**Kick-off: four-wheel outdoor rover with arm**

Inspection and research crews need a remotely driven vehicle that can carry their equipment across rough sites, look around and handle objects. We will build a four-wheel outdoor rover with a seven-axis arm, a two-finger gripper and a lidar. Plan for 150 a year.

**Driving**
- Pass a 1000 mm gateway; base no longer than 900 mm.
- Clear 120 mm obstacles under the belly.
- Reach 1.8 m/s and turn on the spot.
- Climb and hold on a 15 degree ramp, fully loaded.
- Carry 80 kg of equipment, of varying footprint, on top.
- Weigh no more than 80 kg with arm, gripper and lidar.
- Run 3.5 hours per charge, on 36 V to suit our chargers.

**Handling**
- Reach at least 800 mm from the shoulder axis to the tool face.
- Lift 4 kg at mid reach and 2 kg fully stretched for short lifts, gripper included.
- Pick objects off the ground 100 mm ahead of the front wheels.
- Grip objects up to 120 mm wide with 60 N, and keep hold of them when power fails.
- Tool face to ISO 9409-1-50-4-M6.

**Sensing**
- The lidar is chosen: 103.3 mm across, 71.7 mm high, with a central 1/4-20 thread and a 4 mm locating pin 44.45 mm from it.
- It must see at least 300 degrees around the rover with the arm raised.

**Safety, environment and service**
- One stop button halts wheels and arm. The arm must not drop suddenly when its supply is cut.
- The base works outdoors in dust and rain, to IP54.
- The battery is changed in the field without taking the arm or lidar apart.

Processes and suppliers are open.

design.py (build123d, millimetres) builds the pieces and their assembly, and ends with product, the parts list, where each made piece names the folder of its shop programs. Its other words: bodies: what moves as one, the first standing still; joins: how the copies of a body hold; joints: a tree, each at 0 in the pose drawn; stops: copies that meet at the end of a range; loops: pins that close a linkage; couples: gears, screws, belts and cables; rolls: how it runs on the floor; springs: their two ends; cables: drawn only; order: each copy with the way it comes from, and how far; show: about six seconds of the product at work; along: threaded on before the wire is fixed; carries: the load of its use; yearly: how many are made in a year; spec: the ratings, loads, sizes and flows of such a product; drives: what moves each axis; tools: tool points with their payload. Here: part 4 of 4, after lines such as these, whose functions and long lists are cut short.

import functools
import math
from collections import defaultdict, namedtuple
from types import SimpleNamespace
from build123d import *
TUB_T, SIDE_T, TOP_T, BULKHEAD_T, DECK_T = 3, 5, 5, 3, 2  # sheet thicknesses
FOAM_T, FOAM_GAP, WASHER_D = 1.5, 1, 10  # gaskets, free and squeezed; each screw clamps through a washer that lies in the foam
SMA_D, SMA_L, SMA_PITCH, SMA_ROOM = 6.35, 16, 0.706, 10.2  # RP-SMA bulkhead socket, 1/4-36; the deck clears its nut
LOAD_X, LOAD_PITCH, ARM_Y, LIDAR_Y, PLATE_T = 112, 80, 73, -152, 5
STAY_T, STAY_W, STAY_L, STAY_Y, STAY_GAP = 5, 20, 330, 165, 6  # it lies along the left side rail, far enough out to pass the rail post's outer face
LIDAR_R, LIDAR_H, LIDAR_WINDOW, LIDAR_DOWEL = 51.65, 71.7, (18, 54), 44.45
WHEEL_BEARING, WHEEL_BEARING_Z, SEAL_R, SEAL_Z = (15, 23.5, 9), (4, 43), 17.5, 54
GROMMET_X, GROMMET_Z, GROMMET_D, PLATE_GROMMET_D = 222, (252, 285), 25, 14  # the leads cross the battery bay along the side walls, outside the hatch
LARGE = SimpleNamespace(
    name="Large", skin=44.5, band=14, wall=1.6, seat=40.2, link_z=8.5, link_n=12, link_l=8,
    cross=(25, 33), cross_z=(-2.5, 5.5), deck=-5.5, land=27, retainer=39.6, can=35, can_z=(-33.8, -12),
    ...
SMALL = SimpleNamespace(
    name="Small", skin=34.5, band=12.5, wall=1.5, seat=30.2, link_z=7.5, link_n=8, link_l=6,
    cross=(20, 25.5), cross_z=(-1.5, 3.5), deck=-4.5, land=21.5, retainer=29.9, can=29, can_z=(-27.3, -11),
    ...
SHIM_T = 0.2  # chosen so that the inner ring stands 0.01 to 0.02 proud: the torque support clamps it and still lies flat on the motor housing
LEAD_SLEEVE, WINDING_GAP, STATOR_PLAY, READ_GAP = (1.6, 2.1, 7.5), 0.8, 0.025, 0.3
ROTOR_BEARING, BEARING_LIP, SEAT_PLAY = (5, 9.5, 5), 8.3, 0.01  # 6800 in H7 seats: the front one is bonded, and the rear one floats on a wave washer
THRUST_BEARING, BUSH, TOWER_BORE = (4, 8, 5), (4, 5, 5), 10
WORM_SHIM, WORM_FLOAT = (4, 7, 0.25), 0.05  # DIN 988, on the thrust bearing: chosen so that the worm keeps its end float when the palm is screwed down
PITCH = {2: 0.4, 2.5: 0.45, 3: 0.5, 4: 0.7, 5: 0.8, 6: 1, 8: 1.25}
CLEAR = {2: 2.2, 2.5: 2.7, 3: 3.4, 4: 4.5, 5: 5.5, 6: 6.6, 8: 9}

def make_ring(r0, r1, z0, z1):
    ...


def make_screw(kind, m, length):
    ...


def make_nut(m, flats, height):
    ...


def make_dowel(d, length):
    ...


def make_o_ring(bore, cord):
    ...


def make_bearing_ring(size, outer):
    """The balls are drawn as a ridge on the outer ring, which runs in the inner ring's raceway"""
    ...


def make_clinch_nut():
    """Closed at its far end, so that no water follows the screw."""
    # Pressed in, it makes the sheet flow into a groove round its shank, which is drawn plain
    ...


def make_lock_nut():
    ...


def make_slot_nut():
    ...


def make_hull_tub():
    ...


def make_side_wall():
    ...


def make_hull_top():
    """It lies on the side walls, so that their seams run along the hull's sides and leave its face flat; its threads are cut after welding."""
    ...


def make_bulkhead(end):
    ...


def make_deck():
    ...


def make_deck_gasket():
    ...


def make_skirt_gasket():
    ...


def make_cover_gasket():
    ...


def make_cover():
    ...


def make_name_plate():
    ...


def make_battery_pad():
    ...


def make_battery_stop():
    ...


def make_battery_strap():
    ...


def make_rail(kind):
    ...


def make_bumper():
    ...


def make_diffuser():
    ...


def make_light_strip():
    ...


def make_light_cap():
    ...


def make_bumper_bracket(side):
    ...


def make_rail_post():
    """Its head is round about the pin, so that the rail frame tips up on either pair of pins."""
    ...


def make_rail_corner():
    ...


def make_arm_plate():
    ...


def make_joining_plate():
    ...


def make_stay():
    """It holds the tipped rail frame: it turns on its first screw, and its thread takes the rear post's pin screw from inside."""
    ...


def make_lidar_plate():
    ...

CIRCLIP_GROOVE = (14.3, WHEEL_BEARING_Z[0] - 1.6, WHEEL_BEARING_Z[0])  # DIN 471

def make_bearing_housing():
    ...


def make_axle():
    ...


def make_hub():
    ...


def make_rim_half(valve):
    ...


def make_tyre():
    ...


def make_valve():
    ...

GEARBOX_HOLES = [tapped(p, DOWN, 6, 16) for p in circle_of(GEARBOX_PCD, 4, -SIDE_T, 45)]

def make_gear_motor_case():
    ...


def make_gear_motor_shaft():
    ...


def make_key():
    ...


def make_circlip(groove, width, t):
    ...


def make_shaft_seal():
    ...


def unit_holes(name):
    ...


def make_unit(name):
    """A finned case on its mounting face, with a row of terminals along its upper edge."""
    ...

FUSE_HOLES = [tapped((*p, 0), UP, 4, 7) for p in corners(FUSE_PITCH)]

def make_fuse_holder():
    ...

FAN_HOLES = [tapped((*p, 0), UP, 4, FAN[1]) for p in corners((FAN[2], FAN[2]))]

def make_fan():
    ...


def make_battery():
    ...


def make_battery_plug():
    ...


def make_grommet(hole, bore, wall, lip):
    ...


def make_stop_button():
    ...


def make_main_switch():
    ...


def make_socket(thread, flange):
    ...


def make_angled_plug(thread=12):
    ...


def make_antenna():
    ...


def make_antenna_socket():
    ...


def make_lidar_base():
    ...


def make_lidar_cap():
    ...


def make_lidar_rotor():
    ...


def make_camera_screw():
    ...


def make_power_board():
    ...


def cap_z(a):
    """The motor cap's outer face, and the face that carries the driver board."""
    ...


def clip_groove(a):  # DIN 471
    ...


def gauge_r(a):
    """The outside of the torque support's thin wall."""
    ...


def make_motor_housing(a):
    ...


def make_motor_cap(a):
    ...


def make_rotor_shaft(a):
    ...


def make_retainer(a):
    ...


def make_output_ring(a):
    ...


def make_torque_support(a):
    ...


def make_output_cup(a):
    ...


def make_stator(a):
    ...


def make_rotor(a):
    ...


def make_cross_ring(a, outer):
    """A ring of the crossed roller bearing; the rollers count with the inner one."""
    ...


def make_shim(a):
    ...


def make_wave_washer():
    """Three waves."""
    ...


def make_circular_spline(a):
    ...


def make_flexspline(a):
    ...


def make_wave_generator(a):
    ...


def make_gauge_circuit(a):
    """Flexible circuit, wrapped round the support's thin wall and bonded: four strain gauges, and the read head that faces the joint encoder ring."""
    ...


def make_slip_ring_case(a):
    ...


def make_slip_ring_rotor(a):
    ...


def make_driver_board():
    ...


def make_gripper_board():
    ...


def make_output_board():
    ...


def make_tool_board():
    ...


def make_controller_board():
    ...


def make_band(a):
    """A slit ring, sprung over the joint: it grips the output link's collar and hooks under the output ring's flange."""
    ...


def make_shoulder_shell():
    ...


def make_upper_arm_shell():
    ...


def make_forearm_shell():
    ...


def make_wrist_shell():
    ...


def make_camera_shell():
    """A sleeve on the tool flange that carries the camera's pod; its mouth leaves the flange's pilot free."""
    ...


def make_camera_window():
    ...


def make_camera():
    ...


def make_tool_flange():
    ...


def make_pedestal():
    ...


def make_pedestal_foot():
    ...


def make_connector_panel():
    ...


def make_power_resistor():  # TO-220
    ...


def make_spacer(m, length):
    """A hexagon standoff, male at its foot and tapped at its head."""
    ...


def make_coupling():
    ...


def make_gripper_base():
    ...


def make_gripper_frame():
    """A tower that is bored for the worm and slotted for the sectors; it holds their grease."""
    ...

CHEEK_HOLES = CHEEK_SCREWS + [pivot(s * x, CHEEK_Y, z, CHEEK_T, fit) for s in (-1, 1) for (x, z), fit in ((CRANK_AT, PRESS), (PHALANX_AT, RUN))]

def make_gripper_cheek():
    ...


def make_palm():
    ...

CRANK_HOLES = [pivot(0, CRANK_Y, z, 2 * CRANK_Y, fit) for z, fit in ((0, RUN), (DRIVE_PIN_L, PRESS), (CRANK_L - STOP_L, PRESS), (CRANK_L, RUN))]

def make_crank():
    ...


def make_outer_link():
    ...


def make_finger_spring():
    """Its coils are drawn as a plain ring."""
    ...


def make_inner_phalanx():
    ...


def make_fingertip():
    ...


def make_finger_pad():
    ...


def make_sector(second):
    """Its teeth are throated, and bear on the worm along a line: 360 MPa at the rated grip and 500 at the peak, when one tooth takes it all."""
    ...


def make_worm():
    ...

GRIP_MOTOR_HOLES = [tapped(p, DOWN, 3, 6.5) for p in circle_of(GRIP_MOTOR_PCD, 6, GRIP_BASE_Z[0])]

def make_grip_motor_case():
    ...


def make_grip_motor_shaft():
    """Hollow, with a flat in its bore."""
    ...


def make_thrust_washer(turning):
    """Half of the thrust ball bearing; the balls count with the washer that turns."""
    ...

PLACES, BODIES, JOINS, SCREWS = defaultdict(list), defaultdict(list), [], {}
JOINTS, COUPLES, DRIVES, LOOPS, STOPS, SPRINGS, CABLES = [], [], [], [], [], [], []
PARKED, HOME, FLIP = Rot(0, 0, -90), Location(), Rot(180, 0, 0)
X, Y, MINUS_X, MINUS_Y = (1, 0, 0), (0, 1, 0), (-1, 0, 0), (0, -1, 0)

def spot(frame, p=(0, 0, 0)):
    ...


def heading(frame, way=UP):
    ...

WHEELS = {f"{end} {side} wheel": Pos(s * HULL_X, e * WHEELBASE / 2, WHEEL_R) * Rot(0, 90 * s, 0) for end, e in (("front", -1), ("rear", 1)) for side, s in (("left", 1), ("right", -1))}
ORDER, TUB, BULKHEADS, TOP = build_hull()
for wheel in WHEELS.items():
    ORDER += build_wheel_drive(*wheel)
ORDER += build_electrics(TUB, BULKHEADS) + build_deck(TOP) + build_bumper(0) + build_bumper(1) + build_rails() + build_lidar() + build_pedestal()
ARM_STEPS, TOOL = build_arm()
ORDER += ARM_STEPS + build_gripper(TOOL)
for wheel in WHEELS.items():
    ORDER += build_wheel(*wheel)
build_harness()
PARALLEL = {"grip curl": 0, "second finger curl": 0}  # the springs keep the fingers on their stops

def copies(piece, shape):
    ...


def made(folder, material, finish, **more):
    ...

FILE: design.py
def bought(name, material, finish, grams, threads=(), **more):
    return {"bought": name, "material": material, "finish": finish, "grams": grams, **({"threads": list(threads)} if threads else {}), **more}


def thread(male, d, pitch, z0, z1):
    return [{"male": male, "d": d, "pitch": pitch, "from": [0, 0, z0], "to": [0, 0, z1]}]


def threads_of(holes):
    return [{"male": False, "d": h.tap, "pitch": PITCH[h.tap], "from": list(h.at), "to": list(Vector(h.at) + Vector(h.way) * h.tap_depth)} for h in holes]


SHEET, BAR, STRONG, PROFILE = "aluminium 5052-H32", "aluminium 6061-T6", "aluminium 7075-T6", "aluminium 6063-T6"
CREAM, RED, BLACK, WHITE, BRIGHT, ANODISED = "#e9e6dc paint", "#c8322a paint", "#141414 paint", "#dededc paint", "aluminium", "#161616 anodised"
GEAR_MOTOR = "brushless planetary gear motor 70 mm, 36 V, 473 W, 30 to 1, 105 rpm, 34.5 N m, encoder, spring-applied brake 2 N m"
GRIP_MOTOR = "flat brushless planetary gear motor 53 x 29, 24 V, 10 to 1, 300 rpm, 1.3 N m, 4 N m peak, Hall sensors, hollow 8 mm output"
THRUST = "thrust ball bearing F8-16M 8 x 16 x 5"
LIDAR = "lidar with its own spindle motor, 16 beams, 12 V 8 W, IP67"


def actuator_pieces(a, motor, gear, grams):
    size, low = a.name, a.name.lower()
    cross = f"crossed roller bearing {2 * a.cross[0]:g} x {2 * a.cross[1]:g} x {a.cross_z[1] - a.cross_z[0]:g}"
    slip = f"capsule slip ring 6.5 mm, 24 rings on ten crimped leads: 24 V 15 A on ten rings and three leads a pole, CAN and a 100 Mbit pair, lead tube {a.end - cap_z(a)[1]:.0f} mm"
    return {
        **{f"{size} {part}": made(f"{low}_{part.replace(' ', '_')}", STRONG, BRIGHT) for part in ("motor housing", "motor cap", "rotor shaft", "output ring", "torque support", "output cup")},
        f"{size} retainer": made(f"{low}_retainer", "stainless steel 303", "stainless steel"),
        f"{size} band": made(f"{low}_band", "PC-ABS", "#dededc plastic", flexible=True),
        f"{size} stator": bought(motor, "laminated silicon steel", "copper", grams[0]),
        f"{size} rotor": bought(motor, "steel ring with neodymium magnets", "nickel", grams[1]),
        f"{size} circular spline": bought(gear, "cast iron", "grey steel", grams[2]),
        f"{size} flexspline": bought(gear, "alloy steel", "bright steel", grams[3]),
        f"{size} wave generator": bought(gear, "bearing steel", "bright steel", grams[4]),
        f"{size} cross roller outer ring": bought(cross, "bearing steel", "ground steel", grams[5]),
        f"{size} cross roller inner ring": bought(cross, "bearing steel", "ground steel", grams[6]),
        f"{size} rotor circlip": bought(f"shaft circlip DIN 471 {2 * a.hub[0]:g} x {a.clip:g}", "spring steel", "blackened steel", 0.25, flexible=True),
        f"{size} bearing shim": bought(f"precision shim ring {2 * a.cross[0]:g} x {2 * a.land:g} x {SHIM_T:g}, from a set in steps of 0.01", "stainless steel", "stainless steel", grams[8]),
        f"{size} joint seal": {"bought": f"ORING {2 * a.land:g}x1.5"},
        f"{size} joint encoder ring": bought(f"magnetic encoder ring {2 * a.ring[0]:g} mm, absolute track", "bonded ferrite", "dark grey plastic", grams[7]),
        f"{size} gauge circuit": bought(f"flexible circuit {2 * gauge_r(a):g} mm with four strain gauges, an encoder read head and a thermistor on its six-way tail", "polyimide", "#c8781e plastic", 1, flexible=True),
        f"{size} slip ring case": bought(slip, "plastic", "black plastic", 3),
        f"{size} slip ring rotor": bought(slip, "brass", "brass", 2.6),
    }


PIECES = {
    "Hull tub": made("hull_tub", SHEET, CREAM), "Side wall": made("side_wall", SHEET, CREAM), "Hull top": made("hull_top", SHEET, CREAM),
    "Front bulkhead": made("front_bulkhead", SHEET, CREAM), "Rear bulkhead": made("rear_bulkhead", SHEET, CREAM),
    "Deck": made("deck", SHEET, RED), "Cover": made("cover", SHEET, BLACK), "Name plate": made("name_plate", SHEET, BRIGHT), "Battery strap": made("battery_strap", SHEET, BRIGHT),
    "Battery stop": made("battery_stop", SHEET, CREAM),
    **{name: made(name.lower().replace(" ", "_"), "foam", "black foam") for name in ("Deck gasket", "Skirt gasket", "Cover gasket", "Battery pad")},
    **{name: made(name.lower().replace(" ", "_"), PROFILE, ANODISED) for name in ("Side rail", "End rail", "Payload rail", "Bumper")},
    "Diffuser": made("diffuser", "PC", "white plastic"), "Light cap": made("light_cap", "PA12", "black plastic"),
    "Left bumper bracket": made("left_bumper_bracket", "structural steel S355", CREAM), "Right bumper bracket": made("right_bumper_bracket", "structural steel S355", CREAM),
    "Rail post": made("rail_post", BAR, BRIGHT), "Rail corner": made("rail_corner", BAR, BRIGHT),
    "Arm plate": made("arm_plate", BAR, ANODISED), "Lidar plate": made("lidar_plate", BAR, ANODISED), "Joining plate": made("joining_plate", BAR, ANODISED),
    "Stay": made("stay", BAR, ANODISED),
    "Bearing housing": made("bearing_housing", BAR, ANODISED), "Axle": made("axle", "steel C45", "zinc steel"), "Hub": made("hub", BAR, "#555555 anodised"),
    "Inner rim half": made("inner_rim_half", "steel DC01", "#2c2c2c paint"), "Outer rim half": made("outer_rim_half", "steel DC01", "#2c2c2c paint"),
    "Power board": made("power_board", "FR4", "green"), "Driver board": made("driver_board", "FR4", "green"),
    "Output board": made("output_board", "FR4", "green"), "Controller board": made("controller_board", "FR4", "green"),
    "Gripper board": made("gripper_board", "FR4", "green"),
    "Pedestal": made("pedestal", BAR, WHITE), "Pedestal foot": made("pedestal_foot", BAR, WHITE), "Tool flange": made("tool_flange", BAR, BRIGHT),
    **{name: made(name.lower().replace(" ", "_"), "aluminium A356", WHITE) for name in ("Shoulder shell", "Upper arm shell", "Forearm shell", "Wrist shell")},
    "Camera shell": made("camera_shell", "PA12", WHITE), "Connector panel": made("connector_panel", "PA12", WHITE),
    "Camera window": made("camera_window", "acrylic", "#1c1c1e plastic"),
    **actuator_pieces(LARGE, "frameless torque motor 60 x 10, bore 33, 0.5 N m, 24 V winding", "strain wave gear kit, 70 mm spline with 54 h7 spigot, wave generator bore H7, ratio 100, 40 N m, 82 N m peak", (138, 54, 100, 40, 84, 46, 40, 6, 0.5)),
    **actuator_pieces(SMALL, "frameless torque motor 50 x 8, bore 26, 0.25 N m, 24 V winding", "high-torque strain wave gear kit, 50 mm spline with 38 h7 spigot, wave generator bore H7, ratio 100, 10 N m, 36 N m peak", (83, 33, 45, 18, 27, 15, 14, 2, 0.3)),
    **{name: made(name.lower().replace(" ", "_"), BAR, ANODISED) for name in ("Coupling", "Gripper base", "Gripper frame", "Gripper cheek", "Palm", "Crank", "Outer link", "Inner phalanx", "Fingertip")},
    "Finger pad": made("finger_pad", "rubber NBR", "black rubber"), "Finger spring": made("finger_spring", "stainless spring steel 301", "stainless steel", flexible=True),
    "Worm": made("worm", "stainless steel 420", "stainless steel"),
    "First sector": made("first_sector", "phosphor bronze", "bronze"), "Second sector": made("second_sector", "phosphor bronze", "bronze"),
    "Tool board": made("tool_board", "FR4", "green"),
    "Gear motor case": bought(GEAR_MOTOR, "steel", "black paint", 4250, threads_of(GEARBOX_HOLES)), "Gear motor shaft": bought(GEAR_MOTOR, "steel", "bright steel", 250),
    "Key": bought("parallel key DIN 6885 A 6 x 6 x 25", "steel", "bright steel", 6.6), "Circlip": bought("shaft circlip DIN 471 30 x 1.5", "spring steel", "blackened steel", 3.3, flexible=True),
    "Wheel bearing outer ring": bought("ball bearing 6906-2RS 30 x 47 x 9", "bearing steel", "ground steel", 32), "Wheel bearing inner ring": bought("ball bearing 6906-2RS 30 x 47 x 9", "bearing steel", "ground steel", 18),
    "Shaft seal": bought("rotary shaft seal 35 x 47 x 7, type AS, nbr", "rubber", "black rubber", 10),
    "Tyre": bought("tubeless knobby tyre 145/70-6, 1.2 bar", "rubber", "#181818 rubber", 2300), "Valve": bought("snap-in tyre valve for an 8.3 mm hole", "rubber", "black rubber", 6),
    "Battery": bought("lithium-ion battery pack 36 V 20 Ah 720 Wh with protection circuit, thermistor, and one socket for its poles and its fused charge port", "plastic", "dark blue plastic", 5200),
    "Battery plug": bought("keyed battery plug, two poles 100 A and two charge contacts 10 A", "plastic", "black plastic", 45),
    **{name: bought(sold, "aluminium", finish, grams, threads_of(unit_holes(name))) for name, sold, finish, grams in (
        ("Motor controller", "dual brushless motor controller 60 V, 2 x 30 A, CAN, quick-stop input, two brake outputs", "dark grey paint", 300), ("Computer", "single-board computer in a finned case, 5 V 8 W, CAN, RS-485, Ethernet and single-pair Ethernet", "black paint", 190),
        ("Inertial unit", "inertial sensor, nine axes, USB", "black paint", 20), ("Router", "router with dual-band wireless, mobile data and GNSS, 12 V 10 W", "grey paint", 450),
        ("Lidar interface", "interface box of the lidar, 12 V, fused, Ethernet", "black paint", 90),
        ("Arm converter", "DC converter 36 V to 24 V, 15 A, fused", "aluminium", 380), ("Contactor", "DC contactor 100 A with precharge stage and mirror contact, 12 V coil", "black paint", 200),
        ("Branch breakers", "pair of self-resetting circuit breakers, 48 V, 5 A and 15 A", "black paint", 50),
        ("Safety relay", "safety relay 12 V, two channels, monitored reset, instant and delayed contacts", "yellow paint", 160))},
    "Fuse holder": bought("fuse holder with 80 A fuse", "plastic", "black plastic", 60, threads_of(FUSE_HOLES)),
    "Fan": bought("fan 60 x 15 with finger guard, 5 V 1 W", "plastic", "black plastic", 35, threads_of(FAN_HOLES)),
    "Grommet": bought("rubber grommet for a 25 mm hole, 25 x 19, 3 mm panel", "rubber", "black rubber", 2), "Small grommet": bought("rubber grommet for an 8 mm hole, 8 x 5, 2 mm panel", "rubber", "black rubber", 0.3),
    "Plate grommet": bought("rubber grommet for a 14 mm hole, 14 x 10, 5 mm panel", "rubber", "black rubber", 1), "Lead sleeve": bought("silicone sleeve 3.2 x 4.2 x 7.5", "silicone", "white rubber", 0.05),
    "Stop button": bought("sealed mushroom emergency stop for a 22 mm hole, two NC contacts, 24 V 3 A", "plastic", "red plastic", 45, thread(True, 22, 1.5, 0, -14)),
    "Main switch": bought("battery main switch 22 mm, 48 V 100 A", "plastic", "black plastic", 70, thread(True, 22, 1.5, 0, -14)),
    "Charge socket": bought("charge socket M16, 42 V 5 A, IP67", "brass", "nickel", 18, thread(True, 16, 1.5, 0, -14)),
    "Socket": bought("circular connector M12, panel, IP67", "brass", "nickel", 10, thread(True, 12, 1, 0, -14)),
    "Cover socket": bought("hybrid connector M12, Y-coded, 6 A and two data pairs, panel, IP67", "brass", "nickel", 12, thread(True, 12, 1, 0, -14)),
    "Hybrid plug": bought("angled cable plug M12, Y-coded, IP67", "plastic", "black plastic", 16),
    "Arm socket": bought("hybrid connector M16, two poles 16 A and three signal pairs, panel, IP67", "brass", "nickel", 20, thread(True, 16, 1.5, 0, -14)),
    "Arm plug": bought("angled hybrid cable plug M16, two poles 16 A and three signal pairs, IP67", "plastic", "black plastic", 24),
    "Reset button": bought("sealed push button 12 mm, 24 V 2 A", "brass", "nickel", 10, thread(True, 12, 1, 0, -14)),
    "Arm switch": bought("push button 12 mm, 24 V 2 A", "brass", "nickel", 10, thread(True, 12, 1, 0, -14)),
    "Panel nut M22": bought("panel nut M22 x 1.5", "plastic", "black plastic", 2, thread(False, 22, 1.5, 0, 5)), "Panel nut M16": bought("panel nut M16 x 1.5", "brass", "nickel", 3, thread(False, 16, 1.5, 0, 3)),
    "Panel nut M12": bought("panel nut M12 x 1", "brass", "nickel", 1.4, thread(False, 12, 1, 0, 3)),
    "Angled plug": bought("angled cable plug M12, 4 pins, IP67", "plastic", "black plastic", 14), "Light strip": bought("addressable LED strip, 46 LEDs, 5 V 7 W, silicone-coated with its solder joints, IP65", "plastic", "white plastic", 12),
    "Antenna": bought("sealed rod antenna 2.4 and 5 GHz, RP-SMA", "plastic", "black plastic", 22, thread(False, SMA_D, SMA_PITCH, 0, 9)),
    "Antenna socket": bought("RP-SMA bulkhead socket with coaxial lead, IP67", "brass", "brass", 6, thread(True, SMA_D, SMA_PITCH, 0, SMA_L)),
    "Antenna nut": bought("panel nut 1/4-36", "brass", "brass", 0.4, thread(False, SMA_D, SMA_PITCH, 0, 2)),
    "Slot nut": bought("slot nut for profile 20, slot 6, M5, steel", "steel", "zinc steel", 2, thread(False, 5, 0.8, 1.2, -3.4)),
    "Clinch nut": bought("self-clinching blind nut M5 for a 6.4 mm hole", "steel", "zinc steel", 3, thread(False, 5, 0.8, -0.9, 8)),
    "Clinch stud": {"bought": "STUD M5x12"}, "Clinch standoff": {"bought": "STANDOFF M3x10"}, "Lock nut M5": {"bought": "ISO7040 M5"}, "Washer": {"bought": "ISO7089 M5"},
    "Stay spacer": bought("spacer sleeve 5.5 x 15 x 6", "aluminium", "aluminium", 2.5),
    "Spacer M3": bought("hexagon standoff M3 x 10, male and female", "brass", "nickel", 1.6, thread(True, 3, 0.5, 0, -4) + thread(False, 3, 0.5, 10, 5)),
    "Spacer M2": bought("hexagon standoff M2 x 8, male and female", "brass", "nickel", 0.8, thread(True, 2, 0.4, 0, -3) + thread(False, 2, 0.4, 8, 3)),
    "Lidar base": bought(LIDAR, "aluminium", "#c9c9c7 paint", 330, thread(False, 6.35, 1.27, 0, 8)), "Lidar window": bought(LIDAR, "polycarbonate", "#2f6f9f plastic", 40),
    "Lidar cap": bought(LIDAR, "aluminium", "#c9c9c7 paint", 160), "Lidar rotor": bought(LIDAR, "aluminium", "black paint", 300),
    "Lidar screw": bought("socket cap screw 1/4-20 x 7/16", "stainless steel", "stainless steel", 5, thread(True, 6.35, 1.27, 0, -11.1)),
    "Rotor bearing outer ring": {"bought": "BEARING 6800"}, "Rotor bearing inner ring": {"bought": "BEARING 6800"},
    "Wave washer": bought("wave spring washer for bearing 626, 18.6 x 15.3 x 0.25, 25 N", "spring steel", "bright steel", 0.17, flexible=True),
    "Motor encoder ring": bought("magnetic encoder ring 18 x 10 x 2, four poles", "bonded ferrite", "dark grey plastic", 1.5),
    "Camera": bought("colour and stereo depth camera module, 24 V 2 W, compressed video on single-pair Ethernet", "aluminium", "black paint", 40),
    "Brake resistor": bought("thick-film power resistor TO-220, 10 ohm 50 W", "plastic", "black plastic", 2),
    "Stop resistor": bought("thick-film power resistor TO-220, 1.5 ohm 50 W", "plastic", "black plastic", 2),
    "Gripper motor case": bought(GRIP_MOTOR, "aluminium", "black paint", 175, threads_of(GRIP_MOTOR_HOLES)), "Gripper motor shaft": bought(GRIP_MOTOR, "steel", "bright steel", 10),
    "Worm shim": bought(f"shim ring DIN 988 {2 * WORM_SHIM[0]:g} x {2 * WORM_SHIM[1]:g} x {WORM_SHIM[2]:g}, from a set in steps of 0.05", "steel", "bright steel", 0.2),
    "Bush": bought("sintered bronze bush 8 x 10 x 5", "sintered bronze", "bronze", 1),
    "Thrust bearing housing washer": bought(THRUST, "bearing steel", "ground steel", 1.5), "Thrust bearing shaft washer": bought(THRUST, "bearing steel", "ground steel", 2.5),
    **{name: {"bought": "ISO2338 " + name.split()[1]} for name in PLACES if name.startswith("Dowel")},
    **SCREWS,
}


if __name__ == "__main__":
    assembly = Compound(children=[
        *copies("Hull tub", make_hull_tub()),  # Hull tub
        *copies("Side wall", make_side_wall()),  # Side wall
        *copies("Hull top", make_hull_top()),  # Hull top
        *copies("Front bulkhead", make_bulkhead(0)),  # Front bulkhead
        *copies("Rear bulkhead", make_bulkhead(1)),  # Rear bulkhead
        *copies("Deck", make_deck()),  # Deck
        *copies("Cover", make_cover()),  # Cover
        *copies("Name plate", make_name_plate()),  # Name plate
        *copies("Battery strap", make_battery_strap()),  # Battery strap
        *copies("Deck gasket", make_deck_gasket()),  # Deck gasket
        *copies("Skirt gasket", make_skirt_gasket()),  # Skirt gasket
        *copies("Cover gasket", make_cover_gasket()),  # Cover gasket
        *copies("Battery pad", make_battery_pad()),  # Battery pad
        *copies("Side rail", make_rail("side")),  # Side rail
        *copies("End rail", make_rail("end")),  # End rail
        *copies("Payload rail", make_rail("payload")),  # Payload rail
        *copies("Bumper", make_bumper()),  # Bumper
        *copies("Diffuser", make_diffuser()),  # Diffuser
        *copies("Light cap", make_light_cap()),  # Light cap
        *copies("Left bumper bracket", make_bumper_bracket(1)),  # Left bumper bracket
        *copies("Right bumper bracket", make_bumper_bracket(-1)),  # Right bumper bracket
        *copies("Rail post", make_rail_post()),  # Rail post
        *copies("Rail corner", make_rail_corner()),  # Rail corner
        *copies("Arm plate", make_arm_plate()),  # Arm plate
        *copies("Lidar plate", make_lidar_plate()),  # Lidar plate
        *copies("Joining plate", make_joining_plate()),  # Joining plate
        *copies("Stay", make_stay()),  # Stay
        *copies("Bearing housing", make_bearing_housing()),  # Bearing housing
        *copies("Axle", make_axle()),  # Axle
        *copies("Hub", make_hub()),  # Hub
        *copies("Inner rim half", make_rim_half(0)),  # Inner rim half
        *copies("Outer rim half", make_rim_half(1)),  # Outer rim half
        *copies("Power board", make_power_board()),  # Power board
        *copies("Driver board", make_driver_board()),  # Driver board
        *copies("Output board", make_output_board()),  # Output board
        *copies("Tool board", make_tool_board()),  # Tool board
        *copies("Gripper board", make_gripper_board()),  # Gripper board
        *copies("Controller board", make_controller_board()),  # Controller board
        *copies("Pedestal", make_pedestal()),  # Pedestal
        *copies("Pedestal foot", make_pedestal_foot()),  # Pedestal foot
        *copies("Tool flange", make_tool_flange()),  # Tool flange
        *copies("Shoulder shell", make_shoulder_shell()),  # Shoulder shell
        *copies("Upper arm shell", make_upper_arm_shell()),  # Upper arm shell
        *copies("Forearm shell", make_forearm_shell()),  # Forearm shell
        *copies("Wrist shell", make_wrist_shell()),  # Wrist shell

        *copies("Camera shell", make_camera_shell()),  # Camera shell
        *copies("Connector panel", make_connector_panel()),  # Connector panel
        *copies("Camera window", make_camera_window()),  # Camera window
        *copies("Large motor housing", make_motor_housing(LARGE)),  # Large motor housing
        *copies("Large motor cap", make_motor_cap(LARGE)),  # Large motor cap
        *copies("Large rotor shaft", make_rotor_shaft(LARGE)),  # Large rotor shaft
        *copies("Large output ring", make_output_ring(LARGE)),  # Large output ring
        *copies("Large torque support", make_torque_support(LARGE)),  # Large torque support
        *copies("Large output cup", make_output_cup(LARGE)),  # Large output cup
        *copies("Large retainer", make_retainer(LARGE)),  # Large retainer
        *copies("Large band", make_band(LARGE)),  # Large band
        *copies("Large stator", make_stator(LARGE)),  # Large stator
        *copies("Large rotor", make_rotor(LARGE)),  # Large rotor
        *copies("Large circular spline", make_circular_spline(LARGE)),  # Large circular spline
        *copies("Large flexspline", make_flexspline(LARGE)),  # Large flexspline
        *copies("Large wave generator", make_wave_generator(LARGE)),  # Large wave generator
        *copies("Large cross roller outer ring", make_cross_ring(LARGE, True)),  # Large cross roller outer ring
        *copies("Large cross roller inner ring", make_cross_ring(LARGE, False)),  # Large cross roller inner ring
        *copies("Large bearing shim", make_shim(LARGE)),  # Large bearing shim
        *copies("Large rotor circlip", make_circlip(clip_groove(LARGE), 1.7, LARGE.clip)),  # Large rotor circlip
        *copies("Large joint seal", make_o_ring(2 * LARGE.land, 1.5)),  # Large joint seal
        *copies("Large joint encoder ring", make_ring(LARGE.code[0], LARGE.ring[0] - 0.02, *LARGE.code[1:])),  # Large joint encoder ring
        *copies("Large gauge circuit", make_gauge_circuit(LARGE)),  # Large gauge circuit
        *copies("Large slip ring case", make_slip_ring_case(LARGE)),  # Large slip ring case
        *copies("Large slip ring rotor", make_slip_ring_rotor(LARGE)),  # Large slip ring rotor
        *copies("Small motor housing", make_motor_housing(SMALL)),  # Small motor housing
        *copies("Small motor cap", make_motor_cap(SMALL)),  # Small motor cap
        *copies("Small rotor shaft", make_rotor_shaft(SMALL)),  # Small rotor shaft
        *copies("Small output ring", make_output_ring(SMALL)),  # Small output ring
        *copies("Small torque support", make_torque_support(SMALL)),  # Small torque support
        *copies("Small output cup", make_output_cup(SMALL)),  # Small output cup
        *copies("Small retainer", make_retainer(SMALL)),  # Small retainer
        *copies("Small band", make_band(SMALL)),  # Small band
        *copies("Small stator", make_stator(SMALL)),  # Small stator
        *copies("Small rotor", make_rotor(SMALL)),  # Small rotor
        *copies("Small circular spline", make_circular_spline(SMALL)),  # Small circular spline
        *copies("Small flexspline", make_flexspline(SMALL)),  # Small flexspline
        *copies("Small wave generator", make_wave_generator(SMALL)),  # Small wave generator
        *copies("Small cross roller outer ring", make_cross_ring(SMALL, True)),  # Small cross roller outer ring
        *copies("Small cross roller inner ring", make_cross_ring(SMALL, False)),  # Small cross roller inner ring
        *copies("Small bearing shim", make_shim(SMALL)),  # Small bearing shim
        *copies("Small rotor circlip", make_circlip(clip_groove(SMALL), 1.5, SMALL.clip)),  # Small rotor circlip
        *copies("Small joint seal", make_o_ring(2 * SMALL.land, 1.5)),  # Small joint seal
        *copies("Small joint encoder ring", make_ring(SMALL.code[0], SMALL.ring[0] - 0.02, *SMALL.code[1:])),  # Small joint encoder ring
        *copies("Small gauge circuit", make_gauge_circuit(SMALL)),  # Small gauge circuit
        *copies("Small slip ring case", make_slip_ring_case(SMALL)),  # Small slip ring case
        *copies("Small slip ring rotor", make_slip_ring_rotor(SMALL)),  # Small slip ring rotor
        *copies("Coupling", make_coupling()),  # Coupling
        *copies("Gripper base", make_gripper_base()),  # Gripper base
        *copies("Gripper frame", make_gripper_frame()),  # Gripper frame
        *copies("Gripper cheek", make_gripper_cheek()),  # Gripper cheek
        *copies("Palm", make_palm()),  # Palm
        *copies("Crank", make_crank()),  # Crank
        *copies("Outer link", make_outer_link()),  # Outer link
        *copies("Inner phalanx", make_inner_phalanx()),  # Inner phalanx
        *copies("Fingertip", make_fingertip()),  # Fingertip
        *copies("Finger pad", make_finger_pad()),  # Finger pad
        *copies("Finger spring", make_finger_spring()),  # Finger spring
        *copies("Worm", make_worm()),  # Worm
        *copies("First sector", make_sector(0)),  # First sector
        *copies("Second sector", make_sector(1)),  # Second sector
        *copies("Gear motor case", make_gear_motor_case()),  # Gear motor case
        *copies("Gear motor shaft", make_gear_motor_shaft()),  # Gear motor shaft
        *copies("Key", make_key()),  # Key
        *copies("Circlip", make_circlip(CIRCLIP_GROOVE, 3, 1.5)),  # Circlip
        *copies("Wheel bearing outer ring", make_bearing_ring(WHEEL_BEARING, True)),  # Wheel bearing outer ring
        *copies("Wheel bearing inner ring", make_bearing_ring(WHEEL_BEARING, False)),  # Wheel bearing inner ring
        *copies("Shaft seal", make_shaft_seal()),  # Shaft seal
        *copies("Tyre", make_tyre()),  # Tyre
        *copies("Valve", make_valve()),  # Valve
        *copies("Battery", make_battery()),  # Battery
        *copies("Battery plug", make_battery_plug()),  # Battery plug
        *copies("Motor controller", make_unit("Motor controller")),  # Motor controller
        *copies("Computer", make_unit("Computer")),  # Computer
        *copies("Inertial unit", make_unit("Inertial unit")),  # Inertial unit
        *copies("Router", make_unit("Router")),  # Router
        *copies("Lidar interface", make_unit("Lidar interface")),  # Lidar interface
        *copies("Arm converter", make_unit("Arm converter")),  # Arm converter
        *copies("Contactor", make_unit("Contactor")),  # Contactor
        *copies("Fuse holder", make_fuse_holder()),  # Fuse holder
        *copies("Branch breakers", make_unit("Branch breakers")),  # Branch breakers
        *copies("Safety relay", make_unit("Safety relay")),  # Safety relay
        *copies("Battery stop", make_battery_stop()),  # Battery stop
        *copies("Fan", make_fan()),  # Fan
        *copies("Grommet", make_grommet(GROMMET_D, 19, BULKHEAD_T, 2)),  # Grommet
        *copies("Small grommet", make_grommet(8, 5, 2, 1.2)),  # Small grommet
        *copies("Plate grommet", make_grommet(PLATE_GROMMET_D, 10, PLATE_T, 2)),  # Plate grommet
        *copies("Lead sleeve", make_ring(LEAD_SLEEVE[0], LEAD_SLEEVE[1] - 0.02, 0, LEAD_SLEEVE[2])),  # Lead sleeve
        *copies("Stop button", make_stop_button()),  # Stop button
        *copies("Main switch", make_main_switch()),  # Main switch
        *copies("Charge socket", make_socket(16, 20)),  # Charge socket
        *copies("Socket", make_socket(12, 15)),  # Socket
        *copies("Arm switch", make_socket(12, 14)),  # Arm switch
        *copies("Panel nut M22", make_nut(22, 27, 5)),  # Panel nut M22
        *copies("Panel nut M16", make_nut(16, 19, 3)),  # Panel nut M16
        *copies("Panel nut M12", make_nut(12, 14, 3)),  # Panel nut M12
        *copies("Cover socket", make_socket(12, 16)),  # Cover socket
        *copies("Hybrid plug", make_angled_plug()),  # Hybrid plug
        *copies("Arm socket", make_socket(16, 20)),  # Arm socket
        *copies("Arm plug", make_angled_plug(16)),  # Arm plug
        *copies("Reset button", make_socket(12, 16)),  # Reset button
        *copies("Antenna socket", make_antenna_socket()),  # Antenna socket
        *copies("Antenna nut", make_nut(SMA_D, 8, 2)),  # Antenna nut
        *copies("Angled plug", make_angled_plug()),  # Angled plug
        *copies("Light strip", make_light_strip()),  # Light strip
        *copies("Antenna", make_antenna()),  # Antenna
        *copies("Slot nut", make_slot_nut()),  # Slot nut
        *copies("Clinch nut", make_clinch_nut()),  # Clinch nut
        *copies("Clinch stud", make_dowel(5, 12)),  # Clinch stud
        *copies("Clinch standoff", make_ring(1.5, 2.1, 0, 10)),  # Clinch standoff
        *copies("Lock nut M5", make_lock_nut()),  # Lock nut M5
        *copies("Washer", make_ring(2.65, WASHER_D / 2, 0, FOAM_GAP)),  # Washer
        *copies("Stay spacer", make_ring(CLEAR[5] / 2, 7.5, 0, STAY_GAP)),  # Stay spacer
        *copies("Brake resistor", make_power_resistor()),  # Brake resistor
        *copies("Stop resistor", make_power_resistor()),  # Stop resistor
        *copies("Spacer M3", make_spacer(3, 10)),  # Spacer M3
        *copies("Spacer M2", make_spacer(2, 8)),  # Spacer M2
        *copies("Lidar base", make_lidar_base()),  # Lidar base
        *copies("Lidar window", make_ring(LIDAR_R - 3, LIDAR_R - 1, *LIDAR_WINDOW)),  # Lidar window
        *copies("Lidar cap", make_lidar_cap()),  # Lidar cap
        *copies("Lidar rotor", make_lidar_rotor()),  # Lidar rotor
        *copies("Lidar screw", make_camera_screw()),  # Lidar screw
        *copies("Rotor bearing outer ring", make_bearing_ring(ROTOR_BEARING, True)),  # Rotor bearing outer ring
        *copies("Rotor bearing inner ring", make_bearing_ring(ROTOR_BEARING, False)),  # Rotor bearing inner ring
        *copies("Wave washer", make_wave_washer()),  # Wave washer
        *copies("Motor encoder ring", make_ring(5.03, 9, 0, 2)),  # Motor encoder ring
        *copies("Camera", make_camera()),  # Camera
        *copies("Gripper motor case", make_grip_motor_case()),  # Gripper motor case
        *copies("Gripper motor shaft", make_grip_motor_shaft()),  # Gripper motor shaft
        *copies("Bush", make_ring(BUSH[0] + 0.01, BUSH[1], 0, BUSH[2])),  # Bush
        *copies("Thrust bearing housing washer", make_thrust_washer(False)),  # Thrust bearing housing washer
        *copies("Thrust bearing shaft washer", make_thrust_washer(True)),  # Thrust bearing shaft washer
        *copies("Worm shim", make_ring(WORM_SHIM[0] + 0.03, WORM_SHIM[1], 0, WORM_SHIM[2])),  # Worm shim
        *copies("Dowel 6x10", make_dowel(6, 10)),  # Dowel 6x10
        *copies("Dowel 2x8", make_dowel(2, 8)),  # Dowel 2x8
        *copies("Dowel 4x20", make_dowel(4, 20)),  # Dowel 4x20
        *copies("Dowel 4x30", make_dowel(4, 30)),  # Dowel 4x30
        *copies("Dowel 4x28", make_dowel(4, 28)),  # Dowel 4x28
        *copies("Dowel 4x14", make_dowel(4, 14)),  # Dowel 4x14
        *copies("Button screw M5x6", make_screw("Button", 5, 6)),  # Button screw M5x6
        *copies("Black button screw M3x6", make_screw("Button", 3, 6)),  # Black button screw M3x6
        *copies("Black cap screw M6x20", make_screw("Cap", 6, 20)),  # Black cap screw M6x20
        *copies("Cap screw M6x20", make_screw("Cap", 6, 20)),  # Cap screw M6x20
        *copies("Cap screw M3x8", make_screw("Cap", 3, 8)),  # Cap screw M3x8
        *copies("Cap screw M4x8", make_screw("Cap", 4, 8)),  # Cap screw M4x8
        *copies("Cap screw M3x6", make_screw("Cap", 3, 6)),  # Cap screw M3x6
        *copies("Cap screw M5x8", make_screw("Cap", 5, 8)),  # Cap screw M5x8
        *copies("Cap screw M5x12", make_screw("Cap", 5, 12)),  # Cap screw M5x12
        *copies("Cap screw M5x16", make_screw("Cap", 5, 16)),  # Cap screw M5x16
        *copies("Button screw M5x8", make_screw("Button", 5, 8)),  # Button screw M5x8
        *copies("Countersunk screw M5x16", make_screw("Countersunk", 5, 16)),  # Countersunk screw M5x16
        *copies("Black cap screw M5x30", make_screw("Cap", 5, 30)),  # Black cap screw M5x30
        *copies("Countersunk screw M5x40", make_screw("Countersunk", 5, 40)),  # Countersunk screw M5x40
        *copies("Cap screw M6x25", make_screw("Cap", 6, 25)),  # Cap screw M6x25
        *copies("Black countersunk screw M5x10", make_screw("Countersunk", 5, 10)),  # Black countersunk screw M5x10
        *copies("Countersunk screw M3x10", make_screw("Countersunk", 3, 10)),  # Countersunk screw M3x10
        *copies("Countersunk screw M4x12", make_screw("Countersunk", 4, 12)),  # Countersunk screw M4x12
        *copies("Cap screw M6x16", make_screw("Cap", 6, 16)),  # Cap screw M6x16
        *copies("Cap screw M2.5x6", make_screw("Cap", 2.5, 6)),  # Cap screw M2.5x6
        *copies("Black cap screw M3x6", make_screw("Cap", 3, 6)),  # Black cap screw M3x6
        *copies("Black cap screw M3x12", make_screw("Cap", 3, 12)),  # Black cap screw M3x12
        *copies("Black cap screw M4x8", make_screw("Cap", 4, 8)),  # Black cap screw M4x8
        *copies("Black cap screw M2.5x30", make_screw("Cap", 2.5, 30)),  # Black cap screw M2.5x30
        *copies("Cap screw M2x6", make_screw("Cap", 2, 6)),  # Cap screw M2x6
        *copies("Cap screw M2x4", make_screw("Cap", 2, 4)),  # Cap screw M2x4
        *copies("Countersunk screw M3x8", make_screw("Countersunk", 3, 8)),  # Countersunk screw M3x8
        *copies("Black cap screw M3x10", make_screw("Cap", 3, 10)),  # Black cap screw M3x10
        *copies("Black cap screw M2x25", make_screw("Cap", 2, 25)),  # Black cap screw M2x25
        *copies("Countersunk screw M3x6", make_screw("Countersunk", 3, 6)),  # Countersunk screw M3x6
        *copies("Cap screw M6x12", make_screw("Cap", 6, 12)),  # Cap screw M6x12
        *copies("Black countersunk screw M3x10", make_screw("Countersunk", 3, 10)),  # Black countersunk screw M3x10
        *copies("Black cap screw M3x16", make_screw("Cap", 3, 16)),  # Black cap screw M3x16
        *copies("Button screw M2.5x8", make_screw("Button", 2.5, 8)),  # Button screw M2.5x8
        *copies("Black cap screw M2.5x25", make_screw("Cap", 2.5, 25)),  # Black cap screw M2.5x25
        *copies("Cap screw M8x16", make_screw("Cap", 8, 16)),  # Cap screw M8x16
    ])

product = {
    "name": "Four-wheel outdoor rover with seven-axis arm",
    "yearly": 150,
    "pieces": PIECES,
    "bodies": dict(BODIES),
    "joins": JOINS,
    "joints": JOINTS,
    "loops": LOOPS,
    "stops": STOPS,
    "springs": SPRINGS,
    "couples": COUPLES,
    "drives": DRIVES,
    "rolls": {"along": heading(HOME, MINUS_Y), "wheels": [[name, f"Tyre-{k + 1}"] for k, name in enumerate(WHEELS)]},
    "tools": [{"on": "Tool flange-1", "at": spot(TOOL), "payload_kg": 4}],  # at mid reach, gripper included; fully stretched it is 2 kg, for short lifts
    "carries": [{"on": ["Side rail-1", "Side rail-2", "End rail-1", "End rail-2"], "newtons": 785}],
    # Rails: 36 V from the battery (80 A fuse beside it, main switch); through the contactor, 36 V 60 A to the two motor controllers. Two breakers at the
    # contactor guard the thin branches: 5 A before it to the power board, 15 A behind it to the arm converter.
    # The battery's minus goes to the rear controller's stud, and from there to the front controller, converter and power board; the hull carries no current.
    # 24 V from the converter to the arm; 12 V 3 A and twice 5 V 3 A from the power board, which stays on when the stop
    # button is pressed. The charge socket has its own lead to the battery's plug. Low-voltage leads hold both their poles, and are drawn as one
    # Wheel motors (25 A peak), their encoders and brakes: one 7 mm lead each to the controller of their bay; the controllers share CAN and the quick-stop
    # line. A brake is lifted only by its controller's output, so it closes whenever the supply fails.
    # Stop button: both its contacts go to the safety relay. Its instant contact makes the controllers brake and tells the computer, which halts the arm;
    # a second later its delayed contacts drop the contactor, which cuts wheels and arm, and the arm's stop relay. The computer can trip it too.
    # It closes again, also after switching on, only by the reset button, and only if the contactor's mirror contact shows that it had opened.
    # First 5 V: computer, and from it inertial unit and fan. Second 5 V: both lights, whose data come from the computer.
    # 12 V: router, lidar interface (and from it the lidar, by its plug on the cover; Ethernet to the router), safety relay, contactor coil.
    # Antennas: coaxial leads from their sockets to the router.
    # Arm: 24 V, the stop loop, RS-485 and an Ethernet pair by its plug on the cover to the controller board, which has plugs for the panel's button and two sockets,
    # and whose chopper burns the joints' braking energy in the brake resistor. Then flat cable, driver board, slip ring (three leads a pole, CAN, Ethernet pair)
    # and output board at each joint. Each driver board (8 A peak) feeds its motor and reads the motor encoder, strain gauges, joint encoder and thermistor.
    # The tool board gives the camera 24 V and the Ethernet pair, and the gripper board 24 V and CAN; that reads its motor's three Hall sensors.
    # Every controller has a crystal, and the bus ends in 120 ohm on the controller board and on the gripper board.
    # The arm's current: the three most loaded joints at rated torque and speed take 9.7 A, and the controller slows the joints to keep their sum under 12.5 A, 300 W.
    # Its fuse is 15 A; converter, plug (16 A), relay (16 A), bus plugs, flat cables and slip rings all carry that.
    "cables": CABLES,
    "order": ORDER,
    "show": [{"move": {"roll": 300, "base": 25, "shoulder": 10, "elbow": -25}, "seconds": 1.5},
             {"move": {"upper arm roll": -30, "forearm roll": 40, "wrist pitch": -25, "tool roll": 20, "lidar": 360}, "seconds": 1.2},
             {"move": {"grip": 36, **PARALLEL}, "seconds": 0.8},
             {"move": {"roll": 0, "base": 115, "shoulder": -45, "elbow": 0, "wrist pitch": 15, "tool roll": 90, "lidar": 900}, "seconds": 2},
             {"move": {"grip": 0, **PARALLEL}, "seconds": 0.6}],
    # 58.8 kg base, 8.2 kg arm, 1.03 kg gripper, 0.83 kg lidar, and 2.2 kg of mounting rails, plates and stay
    # IP54 is the base's rating; the arm is IP33 and the gripper IP40
    "spec": {"grams": 71100, "volts": 36, "ip": 54, "run_hours": 3.5, "size": [None, 840, None],
             "mates": [["Tool flange-1", "PCD 50"]]},
}
